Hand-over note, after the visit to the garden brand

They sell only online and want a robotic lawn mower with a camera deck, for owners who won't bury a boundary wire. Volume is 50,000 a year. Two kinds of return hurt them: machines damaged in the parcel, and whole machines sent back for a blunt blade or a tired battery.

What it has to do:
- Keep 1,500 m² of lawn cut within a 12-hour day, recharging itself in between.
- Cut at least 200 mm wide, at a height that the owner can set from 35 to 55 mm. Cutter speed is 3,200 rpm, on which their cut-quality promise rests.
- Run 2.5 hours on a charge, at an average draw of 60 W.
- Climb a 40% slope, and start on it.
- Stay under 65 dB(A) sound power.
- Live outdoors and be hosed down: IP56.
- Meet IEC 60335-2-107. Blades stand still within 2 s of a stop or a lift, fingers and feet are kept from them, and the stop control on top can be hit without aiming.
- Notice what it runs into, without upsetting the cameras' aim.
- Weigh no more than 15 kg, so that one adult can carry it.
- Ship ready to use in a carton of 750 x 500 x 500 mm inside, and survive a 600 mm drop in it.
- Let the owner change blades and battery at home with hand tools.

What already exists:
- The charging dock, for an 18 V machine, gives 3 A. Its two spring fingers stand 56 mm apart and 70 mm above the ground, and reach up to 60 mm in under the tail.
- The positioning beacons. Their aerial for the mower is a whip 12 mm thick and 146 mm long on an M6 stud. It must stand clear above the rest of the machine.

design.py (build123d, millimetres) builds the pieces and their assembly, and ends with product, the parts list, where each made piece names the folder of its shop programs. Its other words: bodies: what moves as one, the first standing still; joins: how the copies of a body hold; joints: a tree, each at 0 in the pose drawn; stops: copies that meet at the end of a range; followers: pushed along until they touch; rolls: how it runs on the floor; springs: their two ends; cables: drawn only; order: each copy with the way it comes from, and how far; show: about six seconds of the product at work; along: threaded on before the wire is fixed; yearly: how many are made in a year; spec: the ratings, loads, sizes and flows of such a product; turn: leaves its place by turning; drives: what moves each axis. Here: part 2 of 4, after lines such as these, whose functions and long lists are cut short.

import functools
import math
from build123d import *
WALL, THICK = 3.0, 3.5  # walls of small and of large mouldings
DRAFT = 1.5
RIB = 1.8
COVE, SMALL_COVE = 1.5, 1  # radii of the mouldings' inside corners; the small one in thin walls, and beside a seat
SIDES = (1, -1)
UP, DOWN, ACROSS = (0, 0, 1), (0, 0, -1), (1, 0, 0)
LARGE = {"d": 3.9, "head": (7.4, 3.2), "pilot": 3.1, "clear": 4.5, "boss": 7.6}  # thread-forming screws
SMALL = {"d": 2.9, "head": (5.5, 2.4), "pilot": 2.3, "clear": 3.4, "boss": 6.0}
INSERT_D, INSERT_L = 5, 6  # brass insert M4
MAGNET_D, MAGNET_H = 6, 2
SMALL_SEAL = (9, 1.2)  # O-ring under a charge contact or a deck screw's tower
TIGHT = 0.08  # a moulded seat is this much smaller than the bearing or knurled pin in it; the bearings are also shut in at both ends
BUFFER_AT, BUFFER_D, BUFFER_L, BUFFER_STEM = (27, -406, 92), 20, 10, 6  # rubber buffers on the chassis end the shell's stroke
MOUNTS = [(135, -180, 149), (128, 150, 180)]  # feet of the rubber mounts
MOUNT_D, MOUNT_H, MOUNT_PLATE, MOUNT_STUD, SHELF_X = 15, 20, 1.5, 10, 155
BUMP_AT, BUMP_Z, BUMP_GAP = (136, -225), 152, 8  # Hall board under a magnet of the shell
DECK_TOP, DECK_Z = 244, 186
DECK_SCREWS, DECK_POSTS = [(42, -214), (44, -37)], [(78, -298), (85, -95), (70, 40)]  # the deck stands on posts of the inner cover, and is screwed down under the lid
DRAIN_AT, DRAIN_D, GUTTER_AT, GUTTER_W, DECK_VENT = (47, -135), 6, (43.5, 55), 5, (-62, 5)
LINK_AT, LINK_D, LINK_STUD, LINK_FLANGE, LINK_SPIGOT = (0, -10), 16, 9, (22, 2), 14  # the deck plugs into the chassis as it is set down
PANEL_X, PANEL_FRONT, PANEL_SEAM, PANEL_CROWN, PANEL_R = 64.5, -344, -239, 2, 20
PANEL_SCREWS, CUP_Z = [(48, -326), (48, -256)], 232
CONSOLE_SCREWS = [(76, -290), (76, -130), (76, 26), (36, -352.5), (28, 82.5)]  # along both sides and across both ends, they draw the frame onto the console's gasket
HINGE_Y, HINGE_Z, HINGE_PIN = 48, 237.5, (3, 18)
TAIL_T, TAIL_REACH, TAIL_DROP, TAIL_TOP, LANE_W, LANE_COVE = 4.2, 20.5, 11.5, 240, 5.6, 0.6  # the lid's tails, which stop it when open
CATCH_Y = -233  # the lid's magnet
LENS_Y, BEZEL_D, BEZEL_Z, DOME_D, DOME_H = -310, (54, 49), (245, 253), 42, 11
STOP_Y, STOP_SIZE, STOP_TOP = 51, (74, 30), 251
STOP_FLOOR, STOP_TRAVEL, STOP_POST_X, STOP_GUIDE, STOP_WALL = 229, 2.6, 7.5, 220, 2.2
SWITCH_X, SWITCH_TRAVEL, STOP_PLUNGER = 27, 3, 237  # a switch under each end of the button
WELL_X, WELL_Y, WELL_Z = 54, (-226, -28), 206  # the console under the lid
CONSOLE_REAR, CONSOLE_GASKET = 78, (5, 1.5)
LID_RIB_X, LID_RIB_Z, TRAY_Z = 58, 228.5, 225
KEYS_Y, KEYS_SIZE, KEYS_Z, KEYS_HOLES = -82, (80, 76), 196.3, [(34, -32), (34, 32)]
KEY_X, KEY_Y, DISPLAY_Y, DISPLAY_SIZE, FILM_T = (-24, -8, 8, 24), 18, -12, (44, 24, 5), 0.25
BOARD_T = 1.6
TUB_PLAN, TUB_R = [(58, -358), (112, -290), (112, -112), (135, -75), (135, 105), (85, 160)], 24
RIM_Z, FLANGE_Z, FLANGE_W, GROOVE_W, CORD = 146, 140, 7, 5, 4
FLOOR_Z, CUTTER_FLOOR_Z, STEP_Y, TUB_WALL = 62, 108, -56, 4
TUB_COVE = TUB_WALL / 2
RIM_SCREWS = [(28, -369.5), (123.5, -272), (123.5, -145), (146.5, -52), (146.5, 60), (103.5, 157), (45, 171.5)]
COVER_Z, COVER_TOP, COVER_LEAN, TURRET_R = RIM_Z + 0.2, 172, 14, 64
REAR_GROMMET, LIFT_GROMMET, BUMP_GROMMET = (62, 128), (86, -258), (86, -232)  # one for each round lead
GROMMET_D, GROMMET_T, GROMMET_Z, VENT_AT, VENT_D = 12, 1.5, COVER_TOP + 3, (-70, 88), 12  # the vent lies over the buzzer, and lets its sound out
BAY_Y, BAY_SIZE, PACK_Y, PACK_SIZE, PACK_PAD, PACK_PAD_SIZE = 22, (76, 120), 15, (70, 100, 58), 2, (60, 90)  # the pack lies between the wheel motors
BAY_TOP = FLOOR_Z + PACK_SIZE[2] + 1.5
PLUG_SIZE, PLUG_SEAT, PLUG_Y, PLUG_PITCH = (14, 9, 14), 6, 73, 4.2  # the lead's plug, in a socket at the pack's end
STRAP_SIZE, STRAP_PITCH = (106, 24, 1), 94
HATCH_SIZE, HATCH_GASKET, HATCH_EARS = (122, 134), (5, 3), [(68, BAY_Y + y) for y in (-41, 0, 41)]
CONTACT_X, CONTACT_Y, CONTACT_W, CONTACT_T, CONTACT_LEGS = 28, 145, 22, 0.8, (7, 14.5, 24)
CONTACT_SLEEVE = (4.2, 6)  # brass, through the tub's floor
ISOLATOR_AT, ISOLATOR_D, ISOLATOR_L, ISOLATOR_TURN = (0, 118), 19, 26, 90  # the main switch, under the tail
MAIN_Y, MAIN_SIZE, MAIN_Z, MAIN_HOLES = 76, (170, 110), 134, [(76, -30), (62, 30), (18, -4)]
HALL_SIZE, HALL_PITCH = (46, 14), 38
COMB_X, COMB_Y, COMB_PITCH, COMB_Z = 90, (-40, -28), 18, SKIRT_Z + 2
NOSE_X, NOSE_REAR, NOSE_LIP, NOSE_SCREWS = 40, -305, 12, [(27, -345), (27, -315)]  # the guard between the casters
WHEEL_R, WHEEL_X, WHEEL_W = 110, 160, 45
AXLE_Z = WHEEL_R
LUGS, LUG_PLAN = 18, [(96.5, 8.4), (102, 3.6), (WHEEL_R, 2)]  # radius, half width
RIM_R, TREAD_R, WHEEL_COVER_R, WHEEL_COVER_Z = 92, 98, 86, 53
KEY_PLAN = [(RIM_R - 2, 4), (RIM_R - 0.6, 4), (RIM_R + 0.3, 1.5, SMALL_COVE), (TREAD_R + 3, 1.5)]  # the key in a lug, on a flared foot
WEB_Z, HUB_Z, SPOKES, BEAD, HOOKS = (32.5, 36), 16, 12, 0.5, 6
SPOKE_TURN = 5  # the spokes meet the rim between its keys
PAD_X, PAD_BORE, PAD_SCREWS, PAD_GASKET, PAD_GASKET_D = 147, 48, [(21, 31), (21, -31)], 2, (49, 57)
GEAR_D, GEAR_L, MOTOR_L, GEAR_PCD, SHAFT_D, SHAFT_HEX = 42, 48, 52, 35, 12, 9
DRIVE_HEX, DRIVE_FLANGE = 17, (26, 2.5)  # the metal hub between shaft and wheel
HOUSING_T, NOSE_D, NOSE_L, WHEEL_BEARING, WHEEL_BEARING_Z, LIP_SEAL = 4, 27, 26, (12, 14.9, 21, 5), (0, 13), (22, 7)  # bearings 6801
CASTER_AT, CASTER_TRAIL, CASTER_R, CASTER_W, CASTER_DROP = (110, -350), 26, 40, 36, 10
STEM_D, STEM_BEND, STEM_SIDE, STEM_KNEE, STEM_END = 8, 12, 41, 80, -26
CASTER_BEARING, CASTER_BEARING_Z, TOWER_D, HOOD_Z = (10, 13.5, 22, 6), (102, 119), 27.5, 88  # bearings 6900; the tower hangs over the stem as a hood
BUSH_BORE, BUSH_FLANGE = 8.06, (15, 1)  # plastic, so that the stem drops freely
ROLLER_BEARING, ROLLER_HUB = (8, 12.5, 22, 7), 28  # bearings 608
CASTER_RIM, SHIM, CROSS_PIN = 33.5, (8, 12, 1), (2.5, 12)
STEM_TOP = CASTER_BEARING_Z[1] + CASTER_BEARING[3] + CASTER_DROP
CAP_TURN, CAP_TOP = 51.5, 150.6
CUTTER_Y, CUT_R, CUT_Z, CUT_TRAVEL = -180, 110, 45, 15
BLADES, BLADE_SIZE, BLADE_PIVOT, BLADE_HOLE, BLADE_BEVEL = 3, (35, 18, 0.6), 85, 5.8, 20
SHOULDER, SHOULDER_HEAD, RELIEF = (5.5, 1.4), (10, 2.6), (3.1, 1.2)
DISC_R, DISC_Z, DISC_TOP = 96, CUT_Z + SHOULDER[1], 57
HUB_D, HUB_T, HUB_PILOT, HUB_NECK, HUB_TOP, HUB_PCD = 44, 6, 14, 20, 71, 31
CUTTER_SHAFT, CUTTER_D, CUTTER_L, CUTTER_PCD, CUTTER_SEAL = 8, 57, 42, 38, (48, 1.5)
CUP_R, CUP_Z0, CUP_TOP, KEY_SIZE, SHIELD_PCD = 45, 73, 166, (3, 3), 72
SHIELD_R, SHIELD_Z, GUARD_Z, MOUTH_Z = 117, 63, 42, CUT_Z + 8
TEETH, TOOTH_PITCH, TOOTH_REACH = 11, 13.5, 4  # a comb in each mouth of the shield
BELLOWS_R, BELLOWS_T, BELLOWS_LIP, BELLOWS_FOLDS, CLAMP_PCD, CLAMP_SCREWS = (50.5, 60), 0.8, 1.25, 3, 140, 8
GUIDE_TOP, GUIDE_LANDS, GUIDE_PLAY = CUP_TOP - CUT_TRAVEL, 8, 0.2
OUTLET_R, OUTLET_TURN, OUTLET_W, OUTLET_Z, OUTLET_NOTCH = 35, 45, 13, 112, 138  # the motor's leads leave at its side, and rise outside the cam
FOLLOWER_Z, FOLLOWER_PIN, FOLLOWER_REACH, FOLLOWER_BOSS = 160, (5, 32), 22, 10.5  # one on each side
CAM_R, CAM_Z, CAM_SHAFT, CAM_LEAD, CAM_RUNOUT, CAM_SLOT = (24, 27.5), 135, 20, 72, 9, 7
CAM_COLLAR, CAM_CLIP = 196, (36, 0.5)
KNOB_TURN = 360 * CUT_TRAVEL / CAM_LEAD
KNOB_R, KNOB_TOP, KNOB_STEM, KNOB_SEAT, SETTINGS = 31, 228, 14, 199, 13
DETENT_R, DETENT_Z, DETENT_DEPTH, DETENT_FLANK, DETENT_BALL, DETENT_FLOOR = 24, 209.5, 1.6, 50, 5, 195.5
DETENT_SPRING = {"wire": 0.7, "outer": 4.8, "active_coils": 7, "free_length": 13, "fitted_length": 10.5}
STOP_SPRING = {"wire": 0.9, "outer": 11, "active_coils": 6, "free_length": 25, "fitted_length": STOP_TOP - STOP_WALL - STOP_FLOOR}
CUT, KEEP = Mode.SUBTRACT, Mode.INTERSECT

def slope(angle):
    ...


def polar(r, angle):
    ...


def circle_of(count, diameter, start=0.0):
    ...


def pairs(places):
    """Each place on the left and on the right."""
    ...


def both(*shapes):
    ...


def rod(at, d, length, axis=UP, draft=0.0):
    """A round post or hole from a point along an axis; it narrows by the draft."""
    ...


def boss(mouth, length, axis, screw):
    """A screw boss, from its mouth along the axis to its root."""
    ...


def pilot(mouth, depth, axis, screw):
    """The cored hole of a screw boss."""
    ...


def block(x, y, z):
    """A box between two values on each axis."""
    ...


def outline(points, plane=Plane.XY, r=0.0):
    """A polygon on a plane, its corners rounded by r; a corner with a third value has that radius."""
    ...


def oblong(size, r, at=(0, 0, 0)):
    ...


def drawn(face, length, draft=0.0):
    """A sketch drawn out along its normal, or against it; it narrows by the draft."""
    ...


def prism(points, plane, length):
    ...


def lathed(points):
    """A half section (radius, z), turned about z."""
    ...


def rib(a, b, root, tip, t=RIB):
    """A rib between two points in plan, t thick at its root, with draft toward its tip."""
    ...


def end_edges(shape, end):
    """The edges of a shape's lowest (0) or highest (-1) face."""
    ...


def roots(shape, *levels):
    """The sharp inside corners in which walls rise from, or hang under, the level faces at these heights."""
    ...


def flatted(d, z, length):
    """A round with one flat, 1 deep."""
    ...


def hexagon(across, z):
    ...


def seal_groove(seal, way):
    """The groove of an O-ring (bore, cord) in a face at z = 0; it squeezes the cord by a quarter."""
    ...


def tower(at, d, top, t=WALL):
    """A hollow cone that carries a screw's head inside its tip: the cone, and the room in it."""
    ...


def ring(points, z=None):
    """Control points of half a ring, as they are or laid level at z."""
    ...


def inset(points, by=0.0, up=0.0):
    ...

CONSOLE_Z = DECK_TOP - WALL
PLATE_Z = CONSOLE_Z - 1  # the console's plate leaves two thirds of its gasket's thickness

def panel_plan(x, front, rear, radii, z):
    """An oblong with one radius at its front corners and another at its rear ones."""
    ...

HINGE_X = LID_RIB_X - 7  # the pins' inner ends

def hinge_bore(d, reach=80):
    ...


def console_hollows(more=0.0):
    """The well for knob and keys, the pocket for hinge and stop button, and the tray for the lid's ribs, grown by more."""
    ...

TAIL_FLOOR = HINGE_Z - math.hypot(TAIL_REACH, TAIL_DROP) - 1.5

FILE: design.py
def tail_lanes(more=0.0):
    """For each of the lid's ribs a lane, a pit whose front wall the tail meets when the lid is open, and a gutter from the pit to the well; grown by more."""
    top, (gx, gy), half = PLATE_Z - 1 if more else CONSOLE_Z, GUTTER_AT, GUTTER_W / 2
    wall = HINGE_Y - TAIL_DROP - (top - HINGE_Z + TAIL_REACH) * slope(0.55)
    runs = [(gx, GUTTER_W, WELL_Y[1] - 6, gy + half + 2, TAIL_FLOOR - COVE, COVE), ((gx + LID_RIB_X) / 2, LID_RIB_X - gx, gy - half, gy + half, TAIL_FLOOR, 0.6),
            (LID_RIB_X, LANE_W, WELL_Y[1] - 4, HINGE_Y, TRAY_Z, SMALL_COVE), (LID_RIB_X, LANE_W, wall, HINGE_Y + TAIL_REACH + 2.5, TAIL_FLOOR, SMALL_COVE)]
    gutter, link, *lanes = (drawn(oblong((wide + 2 * more, rear - front + 2 * more), r + more, (x, (front + rear) / 2, top)), floor - more - top, 0.55) for x, wide, front, rear, floor, r in runs)
    return both(gutter.fillet(SMALL_COVE + more / 2, end_edges(gutter, 0)), link, *(lane if more else lane.fillet(LANE_COVE, end_edges(lane, 0)) for lane in lanes))


def console_cups():
    """Seats for the bosses of top panel and frame, and towers for the deck's screws: each cup, and the room in it."""
    cups = [(rod((*at, CUP_Z - 2.5), 12.6, PLATE_Z - CUP_Z + 1.5, UP, -DRAFT), rod((*at, CUP_Z), 7.4, 12, UP, -DRAFT)) for at in pairs(PANEL_SCREWS + CONSOLE_SCREWS)]
    return cups + [tower((*at, WELL_Z - 1), 14, DECK_Z + THICK) for at in pairs(DECK_SCREWS)]


DETENT_AT = (0, CUTTER_Y + DETENT_R)
KEYS_SCREWS = [(x, KEYS_Y + y) for x, y in pairs(KEYS_HOLES)]
STOP_POSTS, STOP_SWITCHES = pairs([(STOP_POST_X, STOP_Y)]), pairs([(SWITCH_X, STOP_Y)])
CONSOLE_PLAN = (PANEL_X + 7, PANEL_FRONT - 4, CONSOLE_REAR, (24, 10))
GASKET_WINDOWS = [(PANEL_X - 6, PANEL_FRONT + 6, PANEL_SEAM - 6, (PANEL_R - 6, 2)), (PANEL_X + 7 - CONSOLE_GASKET[0], PANEL_SEAM, CONSOLE_REAR - CONSOLE_GASKET[0], (2, 5))]


def detent_bore():
    return rod((*DETENT_AT, DETENT_FLOOR), DETENT_BALL + 0.1, 20, UP, -0.55)


def stop_guides():
    """Slots for the button's posts, in which it can rock from end to end."""
    return [drawn(oblong((9.2, 8.05), 4, (*at, STOP_GUIDE)), STOP_FLOOR - STOP_GUIDE, -0.55) for at in STOP_POSTS]


def make_console():
    cups, under, r = console_cups(), WELL_Z - WALL, 3.1
    lug = prism([(HINGE_Y - 11, STOP_FLOOR - 1), (HINGE_Y + r + 0.3, STOP_FLOOR - 1), (HINGE_Y + r, HINGE_Z), (HINGE_Y - 2.3, HINGE_Z + 2)], Plane.YZ, 100) + rod((0, HINGE_Y, HINGE_Z), 2 * r, 100, ACROSS)
    lug &= prism([(HINGE_X + 0.6, STOP_FLOOR - 1), (PANEL_X - 0.8, STOP_FLOOR - 1), (PANEL_X - 1, CONSOLE_Z), (HINGE_X + 0.8, CONSOLE_Z)], Plane.XZ, -100)
    stop, reach = KNOB_TURN + math.degrees(math.asin(4 / (KNOB_R + 3.5))), KNOB_R + 3.5
    buttress = Solid.revolve(outline([(reach - 1.4, WELL_Z - 1), (reach + 1.4, WELL_Z - 1), (reach + 1.2, WELL_Z + 4.5), (reach - 1.2, WELL_Z + 4.5)], Plane.XZ), 360 - 2 * stop, Axis.Z)
    with BuildPart() as console:
        extrude(panel_plan(*CONSOLE_PLAN, PLATE_Z - WALL), WALL)
        add(console_hollows(WALL) + tail_lanes(WALL) + [cup for cup, _ in cups])
        fillet(roots(console.part, PLATE_Z - WALL, STOP_FLOOR - WALL, TRAY_Z - WALL, under), SMALL_COVE)
        add(rod((0, CATCH_Y, CONSOLE_Z), MAGNET_D + 4, 4.5, DOWN))
        add(console_hollows() + [room for _, room in cups], mode=CUT)
        add([rod((*at, CUP_Z), SMALL["clear"], 4, DOWN) for at in pairs(PANEL_SCREWS + CONSOLE_SCREWS)] + [rod((*at, DECK_Z), LARGE["clear"], 8) for at in pairs(DECK_SCREWS)], mode=CUT)
        add([rod((0, LENS_Y, PLATE_Z), BEZEL_D[0] + 2, WALL, DOWN), rod((0, CATCH_Y, CONSOLE_Z), MAGNET_D, MAGNET_H, DOWN)], mode=CUT)
        # hinge; the well's drains, over the front shaft
        add(both(lug))
        add(tail_lanes() + both(hinge_bore(HINGE_PIN[0] - TIGHT), rod((*DRAIN_AT, under), DRAIN_D, WALL)), mode=CUT)
        # stop button's guides, and its switches
        add([drawn(oblong((13.2, 12), 5.9, (*at, STOP_GUIDE)), STOP_FLOOR - 1 - STOP_GUIDE, -0.55) for at in STOP_POSTS])
        add(stop_guides() + [rod((*at, STOP_FLOOR), 12.2, WALL, DOWN) for at in STOP_SWITCHES], mode=CUT)
        # height knob: bearing, detent, end stops on their buttress, and the ticks of its scale
        add([rod((*DETENT_AT, under + 1), 9, length, way, 0.55) for way, length in ((UP, DETENT_Z - 1.5 - under), (DOWN, under + 3 - DETENT_FLOOR))])
        add([rod((x, CUTTER_Y + y, WELL_Z - 1), 4.1, 6, UP, 0.55) for x, y in (polar(reach, -90 + side * stop) for side in SIDES)] + [Location((0, CUTTER_Y), stop - 90) * buttress])
        fillet(roots(console.part, WELL_Z), SMALL_COVE)
        add([detent_bore(), rod((0, CUTTER_Y, under), CAM_SHAFT + 0.8, WALL)], mode=CUT)
        with Locations((0, CUTTER_Y, WELL_Z)), PolarLocations(KNOB_R + 9, SETTINGS, -90 - KNOB_TURN, 2 * KNOB_TURN, endpoint=True):
            Box(5, 1.2, 1, mode=CUT)
        # keys and display
        add([boss((*at, KEYS_Z), under - KEYS_Z + 1, UP, SMALL) for at in KEYS_SCREWS])
        add([pilot((*at, KEYS_Z), 8.7, UP, SMALL) for at in KEYS_SCREWS] + [rod((x, KEYS_Y + KEY_Y, under), 13, WALL) for x in KEY_X], mode=CUT)
        extrude(oblong((DISPLAY_SIZE[0] - 4, DISPLAY_SIZE[1] - 4), 2, (0, KEYS_Y + DISPLAY_Y, under)), WALL, mode=CUT)
    return console.part


def make_console_gasket():
    """It bridges the seam round the top panel, and keeps what passes the lid's seam on the console."""
    with BuildPart() as gasket:
        extrude(panel_plan(*CONSOLE_PLAN, 0), CONSOLE_GASKET[1])
        for window in GASKET_WINDOWS:
            extrude(panel_plan(*window, 0), CONSOLE_GASKET[1], mode=CUT)
    return gasket.part


def make_key_film():
    with BuildPart() as film:
        extrude(oblong(KEYS_SIZE, 6), FILM_T)
    return film.part


def make_stop_button():
    foot, ceiling = STOP_FLOOR + STOP_TRAVEL, STOP_TOP - STOP_WALL
    with BuildPart() as button:
        extrude(oblong(STOP_SIZE, 6, (0, 0, foot)), STOP_TOP - foot, taper=DRAFT)
        fillet(button.edges().group_by(Axis.Z)[-1], 4)
        room = drawn(oblong([v - 2 * STOP_WALL for v in STOP_SIZE], 6 - STOP_WALL, (0, 0, foot)), ceiling - foot, DRAFT)
        add(room.fillet(4 - STOP_WALL, room.edges().group_by(Axis.Z)[-1]), mode=CUT)
        # guide posts inside the springs, and the pushers of the switches
        for x, z in pairs([(STOP_POST_X, STOP_GUIDE), (SWITCH_X, STOP_PLUNGER)]):
            add(rod((x, 0, z), LARGE["boss"], ceiling + 1 - z, UP, -0.55))
            add(pilot((x, 0, z), ceiling - z, UP, LARGE), mode=CUT)
    return button.part


def coil(spring):
    return lathed([(spring["outer"] / 2 - spring["wire"], 0), (spring["outer"] / 2, 0), (spring["outer"] / 2, spring["fitted_length"]), (spring["outer"] / 2 - spring["wire"], spring["fitted_length"])])


def make_stop_spring():
    with BuildPart() as spring:
        add(coil(STOP_SPRING))
    return spring.part


def make_detent_spring():
    with BuildPart() as spring:
        add(coil(DETENT_SPRING))
    return spring.part


# ---- The sealed chassis


def tub_plan(out, z):
    """The tub's outline at its rim, moved out by out and laid at z."""
    corners = [(p.X, p.Y) for p in inset(ring(TUB_PLAN, 0), -out)]
    face = outline(corners + [(-x, y) for x, y in corners[::-1]], Plane.XY.offset(z))
    waist = [v for v in face.vertices() if abs(v.Y - corners[2][1]) < 1e-6]
    face = face.fillet_2d(TUB_R - out, waist)
    return face.fillet_2d(TUB_R + out, [v for v in face.vertices() if any(math.dist((abs(v.X), v.Y), c) < 1e-6 for c in corners)])


def tub_hull(depth, top=RIM_Z):
    """The tub as one solid, depth under its outer face: deep at the rear, shallow over the cutter, with the battery's bay in its floor."""
    low, high, step = FLOOR_Z + depth, CUTTER_FLOOR_Z + depth, STEP_Y + depth
    side = outline([(-400, high), (step - 4, high), (step, low), (200, low), (200, 200), (-400, 200)])
    side = side.fillet_2d(8 + depth, [v for v in side.vertices() if abs(v.X - step + 4) < 1e-6])
    side = side.fillet_2d(8 - depth, [v for v in side.vertices() if abs(v.X - step) < 1e-6])
    hull = drawn(tub_plan(-depth + (top - RIM_Z) * slope(DRAFT), top), FLOOR_Z - 5 - top, DRAFT) & drawn(Plane.YZ.offset(-200) * side, 400)
    hull = hull.fillet(TUB_COVE + TUB_WALL - depth, end_edges(hull, 0).sort_by(Axis.Y)[-1:])  # it runs on from the tail all round the floor
    bay = drawn(oblong([v + 2 * depth for v in BAY_SIZE], 4 + depth, (0, BAY_Y, FLOOR_Z - 1)), BAY_TOP + depth - FLOOR_Z + 1, 1)
    hull -= bay.fillet(TUB_COVE + depth, end_edges(bay, -1))
    return hull.fillet(TUB_COVE, hull.faces().filter_by(Plane.XY).sort_by(Axis.Z)[0].inner_wires()[0].edges())


def motor_pad_holes(reach=PAD_X + 1):
    """The left gearmotor's way through the tub's wall, and the holes of its screws."""
    bore = rod((126, 0, AXLE_Z), PAD_BORE, reach - 126, ACROSS, -0.55)
    return [bore] + [pilot((PAD_X, y, AXLE_Z + z), 13.5, (-1, 0, 0), LARGE) for z, y in pairs(PAD_SCREWS)]


def tower_bores():
    """A caster tower's bores about z: from below, and from above."""
    (_, _, d, w), (low, high) = CASTER_BEARING, CASTER_BEARING_Z
    r = (d - TIGHT) / 2
    return (lathed([(0, HOOD_Z - 1), (r + 0.6, HOOD_Z - 1), (r + 0.3, low), (r, low + 1), (r, low + w), (0, low + w)]),
            lathed([(0, low + w), (r - 1.2, low + w), (r - 1, high), (r, high), (r, high + w - 1), (r + 0.3, high + w), (r + 0.6, RIM_Z), (0, RIM_Z)]))


CAP_SCREWS = [(CASTER_AT[0] + x, CASTER_AT[1] + y) for x, y in circle_of(2, HALL_PITCH, CAP_TURN)]
CLAMP_HOLES = circle_of(CLAMP_SCREWS, CLAMP_PCD, 22.5)
STRAP_SCREWS, HATCH_SCREWS = pairs([(STRAP_PITCH / 2, PACK_Y)]), pairs(HATCH_EARS)
MAIN_SCREWS = [(x, MAIN_Y + y) for x, y in pairs(MAIN_HOLES)]
LEAD_Z = 112
GROMMETS = pairs([REAR_GROMMET, LIFT_GROMMET, BUMP_GROMMET])


def lead_notch():
    """The way of the battery's lead, through the upper corner of the bay."""
    return drawn(oblong((22, 8), 3, (BAY_SIZE[0] / 2, PLUG_Y, LEAD_Z - 6)), BAY_TOP + TUB_WALL - LEAD_Z + 7, -3)


def outlet_notch(z, top):
    """The way of the cutter motor's leads through the wall of cup or well, open at the top."""
    return drawn(oblong((20, OUTLET_W), 0, (CUP_R, 0, z)), top - z, -1).rotate(Axis.Z, OUTLET_TURN)


def guide_bore():
    """The well in which the motor cup slides on upright lands with lead-ins; its two keyways, and its notches for the followers' bosses and the motor's leads."""
    low, high, face = CUTTER_FLOOR_Z, GUIDE_TOP + 2 - CUTTER_FLOOR_Z, CUP_R + GUIDE_PLAY
    land = prism([(face, low), (face + 3, low), (face + 3, GUIDE_TOP), (face + 1, GUIDE_TOP), (face, GUIDE_TOP - 3)], Plane.XZ.offset(-1.5), 3)
    bore = rod((0, 0, low), 2 * CUP_R + 1.4, high, UP, -0.55).cut(*(land.rotate(Axis.Z, (k + 0.5) * 360 / GUIDE_LANDS) for k in range(GUIDE_LANDS)))
    keyways = drawn(oblong((KEY_SIZE[0] + 0.5, 2 * (CUP_R + KEY_SIZE[1]) + 1), 0, (0, 0, low)), high, -0.55)
    bosses = drawn(oblong((2 * CUP_R + 12, FOLLOWER_BOSS + 2), 0, (0, 0, FOLLOWER_Z - CUT_TRAVEL - FOLLOWER_BOSS / 2 - 1)), 15, -3)
    return Pos(0, CUTTER_Y) * bore.fuse(keyways, bosses, outlet_notch(OUTLET_NOTCH - CUT_TRAVEL, GUIDE_TOP + 2))


def board_posts():
    """Hollow cones, open below, under the main board's screws beside the bay."""
    return [tower((x, y, FLOOR_Z + 1), 13, MAIN_Z - 9) for x, y in MAIN_SCREWS if abs(x) > BAY_SIZE[0] / 2]


def comb(places, root):
    """Ribs behind the cutter that keep feet off it."""
    return [rib((x, COMB_Y[0]), (x, COMB_Y[1]), root + 1, COMB_Z, 2.4) for x in range(-COMB_X, COMB_X + 1, COMB_PITCH) if places[0] <= abs(x) <= places[1]]


def make_tub():
    seat, floor, deep, ceiling = FLANGE_Z + WALL, CUTTER_FLOOR_Z + TUB_WALL, FLOOR_Z + TUB_WALL, BAY_TOP + TUB_WALL
    cx, cy = CASTER_AT
    face = PAD_X - 0.8 * PAD_GASKET
    with BuildPart() as tub:
        add(tub_hull(0) - tub_hull(TUB_WALL, RIM_Z + 1))
        # rim: flange, outer lip of the seal's groove
        add(drawn(tub_plan(FLANGE_W, FLANGE_Z), RIM_Z - FLANGE_Z) - drawn(tub_plan(GROOVE_W, seat), 5) - drawn(tub_plan(-2, FLANGE_Z - 1), 9))
        fillet(roots(tub.part, seat), SMALL_COVE)
        # cutter well, posts of the main board
        add([rod((0, CUTTER_Y, floor - 1), 2 * CUP_R + 8, GUIDE_TOP - floor + 1, UP, 0.55)] + [cone for cone, _ in board_posts()])
        fillet(roots(tub.part, FLANGE_Z, floor, deep), COVE)
        # screw ears
        inside = drawn(tub_plan(FLANGE_W - 1, FLANGE_Z - 1), 9)
        add((Compound([rod((*at, FLANGE_Z), 14, WALL) for at in pairs(RIM_SCREWS)]) - inside).solids())
        add(block((RIM_SCREWS[3][0], RIM_SCREWS[3][0] + 7), (RIM_SCREWS[3][1] - 4, RIM_SCREWS[3][1] + 4), (FLANGE_Z, seat)))  # flat for the gate
        # caster towers on their outriggers
        plate = drawn(outline([(58, -366), (cx - 14, cy - 25), (cx + 12, cy - 16), (cx + 22, cy + 18), (118, -288), (80, -310)], Plane.XY.offset(FLANGE_Z), 9), WALL) - inside
        webs = [rib((cx, cy), end, FLANGE_Z + 1, CUTTER_FLOOR_Z + 4, 2.6) - tub_hull(1.5) for end in ((cx - 50, cy + 2), (cx - 32, cy + 25), (cx - 6, cy + 56))]
        plate += rod((cx, cy, HOOD_Z), TOWER_D, FLANGE_Z + 1 - HOOD_Z, UP, -0.55)
        add(both(plate.fillet(SMALL_COVE, roots(plate, FLANGE_Z)).fuse(*webs, *(boss((*at, seat - 11), 9, UP, SMALL) for at in CAP_SCREWS))))
        add(both(*(bore.moved(Location((cx, cy))) for bore in tower_bores()), *(pilot((*at, seat), 10, DOWN, SMALL) for at in CAP_SCREWS)), mode=CUT)
        # motor pads
        spokes = [Plane((0, 0, AXLE_Z), x_dir=(0, y, z), z_dir=ACROSS) * rib((PAD_BORE / 2 + 2, 0), (35, 0), 132.5, face - 1, 2.2) for z, y in pairs(PAD_SCREWS)]
        ring_wall = rod((face, 0, AXLE_Z), PAD_BORE + 8, face - 132.5, (-1, 0, 0), -0.55)
        add(both(ring_wall.fuse(*spokes, *(boss((PAD_X, y, AXLE_Z + z), PAD_X - 132.5, (-1, 0, 0), LARGE) for z, y in pairs(PAD_SCREWS)))))
        add(both(*motor_pad_holes()), mode=CUT)
        # the well's keyways and gussets, bosses of the bellows' clamp
        add(drawn(oblong((KEY_SIZE[0] + 7, 2 * (CUP_R + KEY_SIZE[1]) + 7.6), 2, (0, CUTTER_Y, floor - 1)), GUIDE_TOP - floor + 1, 0.55))
        add([rib((0.66 * x, CUTTER_Y + 0.66 * y), (0.97 * x, CUTTER_Y + 0.97 * y), floor - 1, floor + 7, 2.2) for x, y in CLAMP_HOLES])
        add([boss((x, CUTTER_Y + y, floor + 8), 9, DOWN, SMALL) for x, y in CLAMP_HOLES])
        add([guide_bore()] + [pilot((x, CUTTER_Y + y, CUTTER_FLOOR_Z), 9.5, UP, SMALL) for x, y in CLAMP_HOLES], mode=CUT)
        # floor ribs, cable guides, bosses of the nose guard; underneath, the comb and the cheeks that guard the main switch
        add([rib((-x, y), (x, y), floor - 1, floor + 14, 2.4) for x, y in ((88, -315), (109, -275), (109, -122), (127, -80))] + [rib((x, -355), (x, -275), floor - 1, floor + 12, 2.4) for x, _ in pairs(NOSE_SCREWS[:1])])
        middle, rear = MAIN_SCREWS[0][1], MAIN_SCREWS[2][1]
        add([rib((x, STEP_Y + 1), (x, y), deep - 1, deep + 18, 2.4) for x, y in pairs([(25, BAY_Y - BAY_SIZE[1] / 2 - 1), (HATCH_EARS[0][0], HATCH_EARS[2][1]), (105, middle)])])
        add(both(rib((BAY_SIZE[0] / 2 + 1, middle), (131, middle), deep - 1, deep + 30, 2.4), rib((30, rear), (127, rear), deep - 1, deep + 30, 2.4)))
        add([rib((x, y - 6), (x, y + 6), floor - 1, floor + 24, 2.4) for x in (-94, 94) for y in (-235, -150)])
        add([boss((*at, floor + 13), 14, DOWN, LARGE) for at in pairs(NOSE_SCREWS)] + comb((HATCH_SIZE[0] / 2 + 5, COMB_X), FLOOR_Z))
        add(both(rib((ISOLATOR_D + 1, ISOLATOR_AT[1] - 15), (ISOLATOR_D + 1, ISOLATOR_AT[1] + 15), FLOOR_Z + 1, COMB_Z + 2, 2.6)))
        add([pilot((*at, CUTTER_FLOOR_Z), 14, UP, LARGE) for at in pairs(NOSE_SCREWS)] + [Pos(ISOLATOR_AT) * flatted(ISOLATOR_D + 0.3, FLOOR_Z, TUB_WALL)], mode=CUT)
        # battery bay: ribs that locate the pack, bosses of strap, hatch and main board, holes for the lead and the contacts
        add([rib((side * 26, PACK_Y + PACK_SIZE[1] / 2 + 1.8), (side * (BAY_SIZE[0] / 2 + 0.5), PACK_Y + PACK_SIZE[1] / 2 + 1.8), BAY_TOP + 1, FLOOR_Z + 6, 2.6) for side in SIDES])
        add([rib((x, PACK_Y - PACK_SIZE[1] / 2 - 0.2), (x, BAY_Y - BAY_SIZE[1] / 2 - 1), BAY_TOP + 1, FLOOR_Z + 6, 2.6) for x in (-18, 18)])
        add([rib((side * (PACK_SIZE[0] / 2 + 0.2), PACK_Y + y), (side * (BAY_SIZE[0] / 2 + 1), PACK_Y + y), BAY_TOP + 1, FLOOR_Z + 6, 2.6) for y in (-30, 30) for side in SIDES])
        add([room for _, room in board_posts()], mode=CUT)
        add([boss((*at, FLOOR_Z + 16), 14, DOWN, LARGE) for at in STRAP_SCREWS + HATCH_SCREWS] + [boss((*at, MAIN_Z), MAIN_Z - ceiling + 1, DOWN, SMALL) for at in MAIN_SCREWS])
        add([pilot((*at, FLOOR_Z), 13.5, UP, LARGE) for at in STRAP_SCREWS + HATCH_SCREWS] + [pilot((*at, MAIN_Z), 9.5, DOWN, SMALL) for at in MAIN_SCREWS], mode=CUT)
        add([lead_notch()] + both(*(Pos(CONTACT_X, CONTACT_Y, FLOOR_Z) * hole for hole in (rod((0, 0, 0), CONTACT_SLEEVE[1] + 0.1, TUB_WALL), seal_groove(SMALL_SEAL, 1)))), mode=CUT)
        add([rod((*at, FLANGE_Z), LARGE["clear"], WALL) for at in pairs(RIM_SCREWS)], mode=CUT)
    return tub.part


NOSE_FACE = BUFFER_AT[1] + BUFFER_L


def buffer_holes(reach=1):
    return [rod((x, NOSE_FACE + WALL + 1, z), BUFFER_STEM, WALL + 1 + reach, (0, -1, 0)) for x, _, z in pairs([BUFFER_AT])]


def comb_wall(back, end, places, t, root, tip):
    """A wall across x with its back at one y, and fins t thick from it to another."""
    face = back + math.copysign(WALL, end - back)
    plan = [p for x in places for p in ((x - t / 2, face, COVE + 0.5), (x - t / 2, end), (x + t / 2, end), (x + t / 2, face, COVE + 0.5))][1:-1]
    return drawn(outline([(plan[0][0], back), *plan, (plan[-1][0], back)], Plane.XY.offset(root)), tip - root, 0.55)


def make_nose_guard():
    """Fins that keep feet from under the nose, and a wall for the buffers; a lip hands their blow on to the tub."""
    top, foot, nose = CUTTER_FLOOR_Z, BUFFER_AT[2] - BUFFER_D / 2 - 2, TUB_PLAN[0][1] + 0.7
    side = prism([(NOSE_FACE - 1, top + NOSE_LIP), (NOSE_FACE - 1, foot), (NOSE_FACE + WALL, foot), (NOSE_FACE + 30, COMB_Z), (NOSE_REAR, COMB_Z), (NOSE_REAR, top + NOSE_LIP)], Plane.YZ.offset(-NOSE_X), 2 * NOSE_X)
    fins = range(-2 * COMB_PITCH, 2 * COMB_PITCH + 1, COMB_PITCH)
    with BuildPart() as guard:
        extrude(outline([(-NOSE_X, NOSE_FACE - 2), (NOSE_X, NOSE_FACE - 2), (NOSE_X, NOSE_REAR), (-NOSE_X, NOSE_REAR)], Plane.XY.offset(top - WALL), 1), WALL)
        # under the plate, fins behind the buffers' wall; over it, ribs before the lip
        add(comb_wall(NOSE_FACE, NOSE_REAR - 2, fins, WALL, top - 1, COMB_Z - 1) & side)
        add(comb_wall(nose, NOSE_FACE + 6, fins, RIB, top - 1, top + NOSE_LIP))
        fillet(roots(guard.part, top, top - WALL), COVE)
        add(buffer_holes() + [rod((*at, top), LARGE["clear"], WALL, DOWN) for at in pairs(NOSE_SCREWS)], mode=CUT)
    return guard.part


def make_rim_seal():
    path = tub_plan(GROOVE_W / 2, (FLANGE_Z + WALL + COVER_Z) / 2).outer_wire()
    with BuildPart() as seal:
        sweep(Face(Wire.make_circle(CORD / 2, Plane(path @ 0, z_dir=path % 0))), path)
    return seal.part


def cover_hull(depth, foot=COVER_Z):
    """The inner cover as one solid, depth under its outer face, with the turret over the cutter."""
    hull = drawn(tub_plan(0.3 - depth + (COVER_Z - foot) * slope(COVER_LEAN), foot), COVER_TOP - depth - foot, COVER_LEAN)
    turret = rod((0, CUTTER_Y, DECK_Z - min(depth, WALL)), 2 * (TURRET_R - depth), 20, DOWN, -3)
    hull = hull.fillet(6 - depth, end_edges(hull, -1)) + turret.fillet(COVE + THICK - depth, end_edges(turret, -1))
    return hull.fillet(COVE + depth, roots(hull, COVER_TOP - depth))


def cover_towers():
    """Hollow posts for the deck and for the rear rubber mounts."""
    x, y, z = MOUNTS[1]
    return [tower((*at, COVER_TOP - 2), 14.5, DECK_Z) for at in pairs(DECK_POSTS)] + [tower((side * x, y, COVER_Z + 1), 15.5, z) for side in SIDES]


def cam_bearing():
    """The bore in which the height cam turns, and the seat of its O-ring."""
    return [rod((0, CUTTER_Y, CAM_COLLAR), CAM_SHAFT + 0.3, CAM_COLLAR - DECK_Z + WALL, DOWN, -0.55), rod((0, CUTTER_Y, DECK_Z - WALL), CAM_SHAFT + 3.2, 2.4), rod((0, CUTTER_Y, DECK_Z - WALL), CAM_SHAFT + 4.2, 0.5, UP, 45)]


def deck_pilots():
    """Blind, so that no screw hole leads into the chassis."""
    return [pilot((*at, DECK_Z), 13, DOWN, LARGE) for at in pairs(DECK_SCREWS)]


BUMP_SCREWS = [(BUMP_AT[0], BUMP_AT[1] + side * HALL_PITCH / 2) for side in SIDES]


def make_inner_cover():
    flange, towers, seat = MOUNTS[0][2] - COVER_Z, cover_towers(), FLANGE_Z + WALL
    (fx, fy, _), (rx, ry, _) = MOUNTS
    plane = Plane.XY.offset(COVER_Z)
    shelf = outline([(105, BUMP_AT[1] - 32), (BUMP_AT[0] + 9, BUMP_AT[1] - 27), (SHELF_X, fy - 12), (SHELF_X, fy + 12), (105, fy + 26)], plane, 7)
    lug = outline([(rx + 2, ry - 46), (rx + 14, ry + 2), (rx + 2, ry + 15), (rx - 18, ry + 4), (rx - 22, ry - 14)], plane, 8)
    with BuildPart() as cover:
        add([cover_hull(0), drawn(tub_plan(FLANGE_W, COVER_Z), flange), *both(drawn(shelf, flange), drawn(lug, flange))])
        add([rod((*at, COVER_Z), 13, flange) for at in pairs(RIM_SCREWS)] + [cone for cone, _ in towers] + [rod((0, CUTTER_Y, DECK_Z - 1), CAM_SHAFT + 6.2, CAM_COLLAR - DECK_Z + 1, UP, 0.6)])
        fillet(roots(cover.part, COVER_Z + flange, COVER_TOP, DECK_Z), COVE)
        add([rib((side * 108, y), (side * (fx - 9), y), COVER_Z + 1, COVER_Z + 9, 2.2) for side in SIDES for y in (fy - 10, fy + 10)])
        add(cover_hull(THICK, COVER_Z - 1), mode=CUT)
        # bosses of the rim's screws, which reach down to the tub's ears
        add([s for at in pairs(RIM_SCREWS) for s in (boss((*at, seat), 4, UP, LARGE), boss((*at, seat + 14), 10, DOWN, LARGE))])
        add([s for at in pairs(BUMP_SCREWS) for s in (boss((*at, BUMP_Z), 4, DOWN, SMALL), boss((*at, BUMP_Z - 10), 5, UP, SMALL))])
        # bosses of the deck's screws: the front ones hang in the turret, the rear ones stand between gussets
        (x, y), rear = DECK_SCREWS[1], COVER_TOP - 1
        add(both(boss((*DECK_SCREWS[0], DECK_Z - 15.5), 14, UP, LARGE), boss((x, y, DECK_Z), DECK_Z - rear, DOWN, LARGE), rib((x - 9, y), (x + 9, y), rear, DECK_Z - 4), rib((x, y - 9), (x, y + 9), rear, DECK_Z - 4)))
        add([rib((-102, y), (102, y), COVER_TOP - 2, COVER_TOP - 9) for y in (-275, -75)] + [rib((x, -75), (x, 150), COVER_TOP - 2, COVER_TOP - 7) for x in (-30, 30)])
        add([room for _, room in towers] + deck_pilots() + [rod(at, 4.5, 4, DOWN) for at in pairs(MOUNTS)], mode=CUT)
        add([pilot((*at, seat), 11.5, UP, LARGE) for at in pairs(RIM_SCREWS)] + [pilot((*at, BUMP_Z), 8.8, DOWN, SMALL) for at in pairs(BUMP_SCREWS)], mode=CUT)
        add(cam_bearing(), mode=CUT)
        # grommets on raised, thinned seats; vent; the deck's socket
        add([rod((*at, GROMMET_Z), GROMMET_D + 10, GROMMET_Z - COVER_TOP + 1, DOWN, -30) for at in GROMMETS])
        add([s for at in GROMMETS for s in (rod((*at, GROMMET_Z), GROMMET_D, WALL, DOWN), rod((*at, GROMMET_Z - GROMMET_T), GROMMET_D + 6, GROMMET_Z - GROMMET_T - COVER_TOP + THICK, DOWN, -30))], mode=CUT)
        add([rod((*VENT_AT, COVER_TOP), VENT_D + 0.3, THICK, DOWN), Pos(LINK_AT) * flatted(LINK_D + 0.3, COVER_TOP - THICK, THICK)], mode=CUT)
    return cover.part


HATCH_SEAT = FLOOR_Z - 0.7 * HATCH_GASKET[1]


def hatch_dish(depth=0.0):
    size = [v - 2 * (HATCH_GASKET[0] - 2.5 + depth) for v in HATCH_SIZE]
    return drawn(oblong(size, 9 - depth, (0, BAY_Y, HATCH_SEAT)), depth - 8, 5)

def make_battery_hatch():
    with BuildPart() as hatch:
        extrude(oblong([v + 2 for v in HATCH_SIZE], 11, (0, BAY_Y, HATCH_SEAT - WALL)), WALL)
        add([hatch_dish()] + [rod((*at, HATCH_SEAT - WALL), 15, WALL) for at in HATCH_SCREWS])
        add([rod((*at, HATCH_SEAT), 8, FLOOR_Z - HATCH_SEAT) for at in HATCH_SCREWS])  # they limit the gasket's squeeze
        add(comb((0, HATCH_SIZE[0] / 2 - 5), HATCH_SEAT - 8))
        add([hatch_dish(2.5)] + [rod((*at, FLOOR_Z), LARGE["clear"], 6, DOWN) for at in HATCH_SCREWS], mode=CUT)
    return hatch.part


def make_hatch_gasket():
    width, t = HATCH_GASKET
    with BuildPart() as gasket:
        extrude(oblong(HATCH_SIZE, 10), t)
        extrude(oblong([v - 2 * width for v in HATCH_SIZE], 10 - width), t, mode=CUT)
    return gasket.part


def make_battery_strap():
    with BuildPart() as strap:
        extrude(oblong(STRAP_SIZE[:2], 3), STRAP_SIZE[2])
        with Locations(circle_of(2, STRAP_PITCH)):
            Hole(LARGE["clear"] / 2)
    return strap.part


CONTACT_BEND = 1


def make_charge_contact():
    """The foot lies under z = 0 with its hole at the origin; the face that the station touches rises at +y."""
    (front, rear, high), t, r = CONTACT_LEGS, CONTACT_T, CONTACT_BEND
    side = outline([(-front, 0), (rear - t, 0), (rear - t, high), (rear, high), (rear, -t), (-front, -t)])
    for corner, radius in (((rear - t, 0), r), ((rear, -t), r + t)):
        side = side.fillet_2d(radius, [v for v in side.vertices() if math.dist((v.X, v.Y), corner) < 1e-6])
    with BuildPart() as contact:
        extrude(Plane.YZ * side, CONTACT_W / 2, both=True)
        fillet([e for e in contact.edges() if abs(e.length - t) < 1e-6 and (e.center().Y < 0.1 - front or e.center().Z > high - 0.1)], 2)
        add(rod((0, 0, 0), 4.3, t, DOWN), mode=CUT)
    return contact.part


# ---- Drive wheels. Motor parts lie along z, outward, from the face of the tub's pad; wheel parts from the wheel's inner side.

GEAR_SCREWS = circle_of(4, GEAR_PCD, 0)
WHEEL_FROM_PAD = WHEEL_X - PAD_X


def housing_bores():
    """The motor housing's bores: from the gearbox's side, and from the wheel's."""
    (_, _, d, w), (inner, outer), (seal, _) = WHEEL_BEARING, WHEEL_BEARING_Z, LIP_SEAL
    r = (d - TIGHT) / 2
    return (lathed([(0, inner), (r + 0.4, inner), (r, inner + 0.4), (r, inner + w), (0, inner + w)]),
            lathed([(0, inner + w), (r - 1.1, inner + w), (r - 0.9, outer), (r, outer), (r, outer + w - 0.5), (r + 0.15, outer + w + 0.5), (seal / 2 - 0.08, outer + w + 0.5), (seal / 2, NOSE_L - 0.5), (seal / 2 + 0.4, NOSE_L), (0, NOSE_L)]))


def make_motor_housing():
    z, y = PAD_SCREWS[0]
    with BuildPart() as housing:
        extrude(oblong((2 * z + 16, 2 * y + 12), 6), HOUSING_T)
        add([rod((0, 0, NOSE_L), NOSE_D, NOSE_L - 1, DOWN, -0.55), rod((0, 0, 0), PAD_BORE - 0.2, 20, DOWN, 0.55)])
        add(rod((0, 0, 0), GEAR_D + 0.1, 20, DOWN, -0.55), mode=CUT)
        fillet(roots(housing.part, 0, HOUSING_T), SMALL_COVE)
        add([rib((0.3 * a, 0.3 * b), (0.82 * a, 0.82 * b), HOUSING_T - 1, HOUSING_T + 6, 2.2) for a, b in pairs(PAD_SCREWS)])
        add(housing_bores(), mode=CUT)
        add([rod((*at, 0), LARGE["clear"], HOUSING_T) for at in pairs(PAD_SCREWS)] + [rod((*at, 0), 3.3, HOUSING_T) for at in GEAR_SCREWS], mode=CUT)
    return housing.part


def make_motor_gasket():
    with BuildPart() as gasket:
        Cylinder(PAD_GASKET_D[1] / 2, PAD_GASKET, align=(Align.CENTER, Align.CENTER, Align.MIN))
        Hole(PAD_GASKET_D[0] / 2)
    return gasket.part


DRIVE_Z = HUB_Z + DRIVE_FLANGE[1]


def drive_hexagon(more=0.0):
    return drawn(hexagon(DRIVE_HEX + more, WEB_Z[1]), DRIVE_Z - WEB_Z[1], -1.2)


def make_wheel_hub():
    """The nut clamps it against the shaft's shoulder; the wheel sits on its hexagon, between its flange and the washer."""
    with BuildPart() as hub:
        add([rod((0, 0, HUB_Z), DRIVE_FLANGE[0], DRIVE_FLANGE[1], UP, DRAFT), drive_hexagon()])
        extrude(hexagon(SHAFT_HEX + 0.05, HUB_Z), WEB_Z[1] - HUB_Z, mode=CUT)
    return hub.part


SNAP_R, SNAP_Z = WHEEL_COVER_R - 2.7, 44
HOOK_EDGE = [(13.2, 0), (12.3, WEB_Z[1]), (11.4, SNAP_Z), (11.3, SNAP_Z + 4)]  # half width and height of a hook and its window


def round_the_wheel(shape, count, start=0.0):
    return [shape.rotate(Axis.Z, (k + start) * 360 / count) for k in range(count)]


def hook_sectors(section):
    sector = Solid.revolve(outline(section, Plane.XZ), 30, Axis.Z).rotate(Axis.Z, -15)
    sector &= prism(HOOK_EDGE + [(-y, z) for y, z in HOOK_EDGE[::-1]], Plane.YZ, WHEEL_R)
    return round_the_wheel(sector.rotate(Axis.Z, SPOKE_TURN), HOOKS, 0.25)


@functools.cache
def make_wheel():
    low, high = WEB_Z
    mid, top, foot = WHEEL_W / 2, WHEEL_W - 2, SNAP_R - 0.1
    rim = [(RIM_R - 3.1, 1), (RIM_R - 0.4, 1), (RIM_R, mid), (RIM_R - 0.3, top), (RIM_R - 4, top), (RIM_R - 4.2, high, SMALL_COVE)]
    ring_wall = [(foot, high), (foot - 0.2, SNAP_Z + 3), (foot - 2, SNAP_Z + 3), (foot - 2.2, high, SMALL_COVE)]
    hook = [(foot - 1, high), (foot, high), (SNAP_R, SNAP_Z), (SNAP_R + BEAD, SNAP_Z), (SNAP_R + BEAD, SNAP_Z + 0.6), (foot - 0.2, SNAP_Z + 3), (foot - 1, SNAP_Z + 3)]
    spoke = rib((12, 0), (RIM_R - 2.5, 0), low + 1, 3, 2.6) & prism([(0, DRIVE_Z + 1), (24, DRIVE_Z + 1), (RIM_R - 20, 4), (RIM_R, 4), (RIM_R, high), (0, high)], Plane.XZ.offset(-5), 10)
    key = outline(KEY_PLAN + [(r, -w, *corner) for r, w, *corner in KEY_PLAN[::-1]], Plane.XY.offset(mid))
    with BuildPart() as wheel:
        revolve(outline([*rim, *ring_wall, (0, high), (0, DRIVE_Z), (DRIVE_FLANGE[0] / 2, DRIVE_Z), (DRIVE_FLANGE[0] / 2 + 0.2, low, COVE), (RIM_R - THICK, low, COVE)], Plane.XZ), Axis.Z)
        add(round_the_wheel(spoke.rotate(Axis.Z, SPOKE_TURN), SPOKES))
        fillet(roots(wheel.part, low), SMALL_COVE)  # the radius runs on, up the rim and the hub
        add(hook_sectors(hook))
        # a key in each lug locks the tread
        add([copy for row, end in enumerate((top - 1, 3)) for copy in round_the_wheel(drawn(key, end - mid, 0.55), LUGS, row / 2)])
        add(hook_sectors([(foot - 0.1, low), (foot + 2.7, low), (foot + 2.6, high), (foot, high)]), mode=CUT)  # windows under the hooks
        add(drive_hexagon(0.04), mode=CUT)
    return wheel.part


def tread_outside():
    mid = WHEEL_W / 2
    lug = outline(LUG_PLAN + [(r, -w) for r, w in LUG_PLAN[::-1]], Plane.XY.offset(mid))
    band = lathed([(RIM_R - 2, 1), (TREAD_R - 0.5, 1), (TREAD_R, mid), (TREAD_R - 0.5, WHEEL_W), (RIM_R - 3.9, WHEEL_W), (RIM_R - 4, WHEEL_W - 2), (RIM_R - 2, WHEEL_W - 2)])
    return band.fuse(*(copy for row, way in enumerate(SIDES) for copy in round_the_wheel(drawn(lug, way * (mid - 0.5), 1), LUGS, row / 2)))


def make_tread():
    with BuildPart() as tread:
        add(tread_outside())
        add(make_wheel(), mode=CUT)
    return tread.part


def make_wheel_cover():
    r, top, foot, t = WHEEL_COVER_R, WHEEL_COVER_Z, WEB_Z[1], 2.8
    bore = SNAP_R + BEAD + 0.1
    hook = [(bore, SNAP_Z + 0.6), (bore, SNAP_Z - 0.05), (bore - BEAD, SNAP_Z - 0.05), (bore - BEAD, SNAP_Z - 2), (bore + 0.4, foot)]  # its bead snaps behind the wheel's
    with BuildPart() as cover:
        revolve(outline([(0, top), (r - 7, top - 1), (r - 0.3, top - 4.5), (r + 0.1, foot), *hook[::-1], (bore - 0.1, top - 6.2, COVE), (r - 7.6, top - 1 - t, COVE), (0, top - t)], Plane.XZ), Axis.Z)
    return cover.part


# ---- Casters. The stem turns about z, and the wheel trails toward +y.

STEM_PATH = [(STEM_END, CASTER_TRAIL, CASTER_R), (STEM_SIDE, CASTER_TRAIL, CASTER_R), (STEM_SIDE, 0, STEM_KNEE), (0, 0, STEM_KNEE), (0, 0, STEM_TOP)]
CASTER_HUB = CASTER_W / 2
AXLE_PIN_X = CASTER_HUB + 0.3 + SHIM[2] + CROSS_PIN[0] / 2
BUSH_Z = CASTER_BEARING_Z[0] - BUSH_FLANGE[1]
STEM_PIN_Z = BUSH_Z - SHIM[2] - CROSS_PIN[0] / 2
STEM_TAP = 10


def make_caster_stem():
    with BuildPart() as stem:
        with BuildLine() as path:
            FilletPolyline(*STEM_PATH, radius=STEM_BEND)
        sweep(Face(Wire.make_circle(STEM_D / 2, Plane(STEM_PATH[0], z_dir=ACROSS))), path.line)
        add([rod((side * AXLE_PIN_X, CASTER_TRAIL - 5, CASTER_R), CROSS_PIN[0], 10, (0, 1, 0)) for side in SIDES] + [rod((-5, 0, STEM_PIN_Z), CROSS_PIN[0], 10, ACROSS)], mode=CUT)
        add(rod((0, 0, STEM_TOP), 4, STEM_TAP, DOWN), mode=CUT)  # M4
    return stem.part


@functools.cache
def make_caster_wheel():
    r, w, hub, seat, deep = CASTER_RIM, CASTER_HUB, ROLLER_HUB / 2, (ROLLER_BEARING[2] - TIGHT) / 2, CASTER_HUB - ROLLER_BEARING[3]
    side = [(r + 1, 1.2), (r, 1.2), (r - 0.3, w), (r - 2.7, w), (r - 3.1, 1.5), (hub + 0.3, 1.5), (hub, w), (seat + 0.4, w), (seat + 0.07, w - 0.6), (seat, deep + 2.5), (seat, deep), (seat - 0.9, deep)]
    with BuildPart() as wheel:
        revolve(outline([(r + 1.1, 0), *side, (seat - 1.1, 0), *((a, -b) for a, b in side[::-1])], Plane.XZ), Axis.Z)
        add([rib(polar(hub - 1, a), polar(r - 2, a), way, way * (w - 2)) for a in range(0, 360, 60) for way in SIDES])
    return wheel.part


def make_caster_tyre():
    r, w = CASTER_R, CASTER_HUB
    with BuildPart() as tyre:
        with BuildSketch(Plane.XZ):
            with BuildLine():
                ThreePointArc((r - 3.5, -w), (r, 0), (r - 3.5, w))
                Polyline((r - 3.5, w), (CASTER_RIM - 1, w), (CASTER_RIM - 1, -w), (r - 3.5, -w))
            make_face()
        revolve(axis=Axis.Z)
        add(make_caster_wheel(), mode=CUT)
    return tyre.part


def cap_notch():
    """The cable's way out of the dust cap."""
    return drawn(oblong((5.2, 8), 0, (0, TOWER_D / 2, FLANGE_Z + WALL + 0.2)), 4.6, 3)


def make_dust_cap():
    foot, board = FLANGE_Z + WALL + 0.2, FLANGE_Z + WALL + BOARD_T
    shape = lambda t: drawn(oblong((HALL_SIZE[0] + 5.4 - 2 * t, HALL_SIZE[1] + 5.4 - 2 * t), 3.7 - t, (0, 0, foot)), CAP_TOP - t - foot, 1) + rod((0, 0, foot), TOWER_D + 2 - 2 * t, CAP_TOP - t - foot, UP, 1)
    places = circle_of(2, HALL_PITCH)
    with BuildPart() as cap:
        add(shape(0) - shape(1.8))
        add([boss((*at, board), CAP_TOP - 1 - board, UP, SMALL) for at in places])
        add([rod((*at, board), SMALL["clear"] + 0.1, 8, UP, 1) for at in places] + [cap_notch()], mode=CUT)
    return cap.part


# ---- Cutter. All of it lies about z, at its height for a cut of 45.

BLADE_PLACES = circle_of(BLADES, 2 * BLADE_PIVOT, 90)
HUB_SCREWS = circle_of(3, HUB_PCD, 60)
CUTTER_SCREWS = circle_of(4, CUTTER_PCD, 45)
SHIELD_SCREWS = circle_of(4, SHIELD_PCD, 45)
BLADE_TIP = CUT_R - BLADE_PIVOT - 0.3
SET_SCREW_Z = (DISC_TOP + HUB_T + HUB_TOP) / 2


def make_blade():
    """The pivot is the origin, and the tip points to +x; both long edges cut."""
    length, width, t = BLADE_SIZE
    run = t / slope(BLADE_BEVEL)
    with BuildPart() as blade:
        extrude(outline([(-width / 2, 0), (width / 2, 0), (width / 2 - run, t), (run - width / 2, t)], Plane.YZ.offset(BLADE_TIP - length)), length)
        add(rod((0, 0, 0), BLADE_HOLE, t), mode=CUT)
    return blade.part


def make_blade_screw():
    """The shoulder's end is z = 0, and the M4 thread points to -z."""
    (neck, long), (head, high) = SHOULDER, SHOULDER_HEAD
    with BuildPart() as screw:
        revolve(outline([(0, -INSERT_L), (1.6, -INSERT_L), (2, 0.4 - INSERT_L), (2, -RELIEF[1]), (RELIEF[0] / 2, -RELIEF[1]), (RELIEF[0] / 2, 0), (neck / 2, 0), (neck / 2, long), (head / 2, long), (head / 2, long + 1.2), (head / 2 - 1.4, long + high), (0, long + high)], Plane.XZ), Axis.Z)
        with BuildSketch(Plane.XY.offset(long + high)):
            RegularPolygon(1.5, 6, major_radius=False)
        extrude(amount=-2.2, mode=CUT)
    return screw.part


def disc_section(depth):
    """The disc's upper face from the axis to the rim, depth further down."""
    return [(0, DISC_TOP - depth), (30 - depth / 4, DISC_TOP - depth), (54 - depth / 4, DISC_Z + WALL - depth), (DISC_R, DISC_Z + WALL - depth)]


def make_cutting_disc():
    with BuildPart() as disc:
        revolve(outline(disc_section(0) + disc_section(WALL)[::-1], Plane.XZ), Axis.Z)
        add([rod((*at, DISC_Z + 8), 2 * INSERT_D + 0.6, 6, DOWN, -1) for at in BLADE_PLACES])
        add([rib(polar(50, a), polar(BLADE_PIVOT - 4, a), DISC_Z + 2, DISC_Z + 6.5) for a in (90, 210, 330)])
        add([rod((*at, DISC_Z), INSERT_D, INSERT_L + 0.6) for at in BLADE_PLACES], mode=CUT)
        add([rod((0, 0, DISC_TOP), HUB_PILOT + 0.1, WALL, DOWN)] + [rod((*at, DISC_TOP), 4.5, WALL, DOWN) for at in HUB_SCREWS], mode=CUT)
    return disc.part


def make_disc_hub():
    r, pilot_r, neck, bore, low, flange = HUB_D / 2, HUB_PILOT / 2 - 0.02, HUB_NECK / 2, CUTTER_SHAFT / 2, DISC_TOP - WALL, DISC_TOP + HUB_T
    with BuildPart() as hub:
        revolve(outline([(bore, low), (pilot_r - 0.4, low), (pilot_r, low + 0.4), (pilot_r, DISC_TOP), (r, DISC_TOP), (r, flange - 0.5), (r - 0.5, flange), (neck, flange),
                         (neck, HUB_TOP - 0.5), (neck - 0.5, HUB_TOP), (bore + 0.4, HUB_TOP), (bore, HUB_TOP - 0.4)], Plane.XZ), Axis.Z)
        add([rod((*at, DISC_TOP), 4, HUB_T) for at in HUB_SCREWS] + [rod((0, 0, SET_SCREW_Z), 4, neck, ACROSS)], mode=CUT)  # M4
    return hub.part


def cup_room(top=CUP_TOP):
    """The inside of the motor cup and the groove of the motor's O-ring, with the bosses of the shield's screws left standing."""
    floor = CUP_Z0 + WALL
    room = rod((0, 0, floor), 2 * CUP_R - 7.4, top - floor, UP, -0.55)
    room = room.fillet(TUB_COVE, end_edges(room, 0)) + Pos(0, 0, floor) * seal_groove(CUTTER_SEAL, -1)
    return room.cut(*(boss((*at, floor + 10), 11, DOWN, LARGE) for at in SHIELD_SCREWS))


def cup_floor_holes():
    return [rod((0, 0, CUP_Z0), 25.1, WALL)] + [rod((*at, CUP_Z0), 4.5, WALL) for at in CUTTER_SCREWS] + [pilot((*at, CUP_Z0), 11, UP, LARGE) for at in SHIELD_SCREWS]


def make_motor_cup():
    r, (thick, proud), key, reach = CUP_R, KEY_SIZE, CUTTER_FLOOR_Z - 8, FOLLOWER_REACH + FOLLOWER_PIN[1]
    keys = [(r - 1, key), (r + proud, key + 5), (r + proud, CUP_TOP)]  # their ends lead into the keyways
    with BuildPart() as cup:
        revolve(outline([(0, CUP_Z0), (r - 0.8, CUP_Z0), (r, CUP_Z0 + 1.5), (r, CUP_TOP), (0, CUP_TOP)], Plane.XZ), Axis.Z)
        extrude(outline(keys + [(-y, z) for y, z in keys[::-1]], Plane.YZ), thick / 2, both=True)
        add(both(rod((reach, 0, FOLLOWER_Z), FOLLOWER_BOSS, reach - r + 2, (-1, 0, 0), -1)))
        add([cup_room(), *cup_floor_holes(), *both(rod((r - 5, 0, FOLLOWER_Z), FOLLOWER_PIN[0] - TIGHT, 20, ACROSS)), outlet_notch(OUTLET_NOTCH, CUP_TOP)], mode=CUT)
    return cup.part


def bellows_line():
    """The middle of the bellows' wall, from the lip on the cup to the flange on the tub."""
    low, high = CUP_Z0 - 0.5, CUTTER_FLOOR_Z - 0.5
    steps = 2 * BELLOWS_FOLDS
    folds = [(BELLOWS_R[k % 2], low + 2 + (high - low - 4) * k / steps) for k in range(steps + 1)]
    return [(CUP_R - 4, low), (BELLOWS_R[0], low), *folds, (BELLOWS_R[0], high), (CLAMP_PCD / 2 - 4, high)]


def make_bellows():
    line = [Vector(*p) for p in bellows_line()]
    legs = [Vector(b.Y - a.Y, a.X - b.X).normalized() for a, b in zip(line, line[1:])]
    walls = [BELLOWS_LIP] * 2 + [BELLOWS_T] * (len(line) - 4) + [BELLOWS_LIP] * 2
    steps = [(a + b) / (1 + a.dot(b)) * t / 2 for a, b, t in zip(legs[:1] + legs, legs + legs[-1:], walls)]
    with BuildPart() as bellows:
        revolve(outline([(p + s).to_tuple()[:2] for p, s in zip(line, steps)] + [(p - s).to_tuple()[:2] for p, s in zip(line, steps)][::-1], Plane.XZ), Axis.Z)
    return bellows.part


def make_bellows_clamp():
    r, top = CLAMP_PCD / 2, CUTTER_FLOOR_Z
    with BuildPart() as clamp:
        revolve(outline([(r - 9, top - 3.5), (r + 5, top - 3.5), (r + 5, top), (r - 3.5, top), (r - 3.5, top - 1), (r - 9, top - 1)], Plane.XZ), Axis.Z)
        add([rod((*at, top), SMALL["clear"], 4, DOWN) for at in CLAMP_HOLES], mode=CUT)
    return clamp.part


def shield_section(depth):
    """The shield's upper face from its hole to the foot of its guards, depth further in."""
    return [(HUB_D / 2 + 3, CUP_Z0 - 1 - depth), (54 - depth / 4, CUP_Z0 - 1 - depth), (76 - depth / 4, SHIELD_Z - depth), (SHIELD_R - 4 - depth / 2, SHIELD_Z - depth), (SHIELD_R - 0.8 - depth, SHIELD_Z - 4 - depth / 2), (SHIELD_R - depth, GUARD_Z + 2), (SHIELD_R - depth, GUARD_Z)]


def shield_mouths(more=0.0):
    """The rim stands higher at the front and the rear, where the grass passes; beside the last teeth, too, no finger does."""
    return prism([(-78 - more, GUARD_Z - 1), (78 + more, GUARD_Z - 1), (70 + more, MOUTH_Z + more), (-70 - more, MOUTH_Z + more)], Plane.XZ.offset(-200), 400)


def shield_teeth():
    """They stand along the way of travel, too close for a finger, and reach below the blades."""
    teeth = []
    for x in ((k - (TEETH - 1) / 2) * TOOTH_PITCH for k in range(TEETH)):
        inner, middle, outer = ((x, math.sqrt(r * r - x * x)) for r in (SHIELD_R - 6, SHIELD_R - 1.5, SHIELD_R + TOOTH_REACH))
        teeth.append((rib(inner, outer, MOUTH_Z, GUARD_Z, WALL) - rod((0, 0, GUARD_Z), 2 * (SHIELD_R - WALL) + 0.6, 12, UP, 1)) + rib(middle, outer, MOUTH_Z, MOUTH_Z + 5, WALL))
    return teeth + [tooth.mirror(Plane.XZ) for tooth in teeth]


def make_blade_shield():
    r = HUB_D / 2 + 3
    with BuildPart() as shield:
        revolve(outline(shield_section(0) + shield_section(WALL)[::-1], Plane.XZ), Axis.Z)
        add(lathed([(r, CUP_Z0 - 2), (r + 0.2, DISC_TOP + 2), (r + 2, DISC_TOP + 2), (r + 2.3, CUP_Z0 - 2)]))  # labyrinth round the hub
        add(lathed([(SHIELD_PCD / 2 - 4, CUP_Z0 - 2), (SHIELD_PCD / 2 + 4, CUP_Z0 - 2), (SHIELD_PCD / 2 + 4, CUP_Z0), (SHIELD_PCD / 2 - 4, CUP_Z0)]))
        add([shield_mouths()] + [rod((*at, CUP_Z0), LARGE["clear"], 5, DOWN) for at in SHIELD_SCREWS], mode=CUT)
        add(shield_teeth())
    return shield.part


RAMP_Z = FOLLOWER_Z - FOLLOWER_PIN[0] / 2 / math.cos(math.atan(CAM_LEAD / (2 * math.pi * CAM_R[0])))
CAM_TOP = WELL_Z - 0.5


def knob_keys(more=0.0):
    """Two wings of unlike thickness, by which the knob turns the cam."""
    return [rib((2 * side, 0), (side * (CAM_SHAFT / 2 - 0.5 + 12 * more), 0), KNOB_TOP - 1, KNOB_SEAT, t + more) for side, t in zip(SIDES, (2.2, 3))]
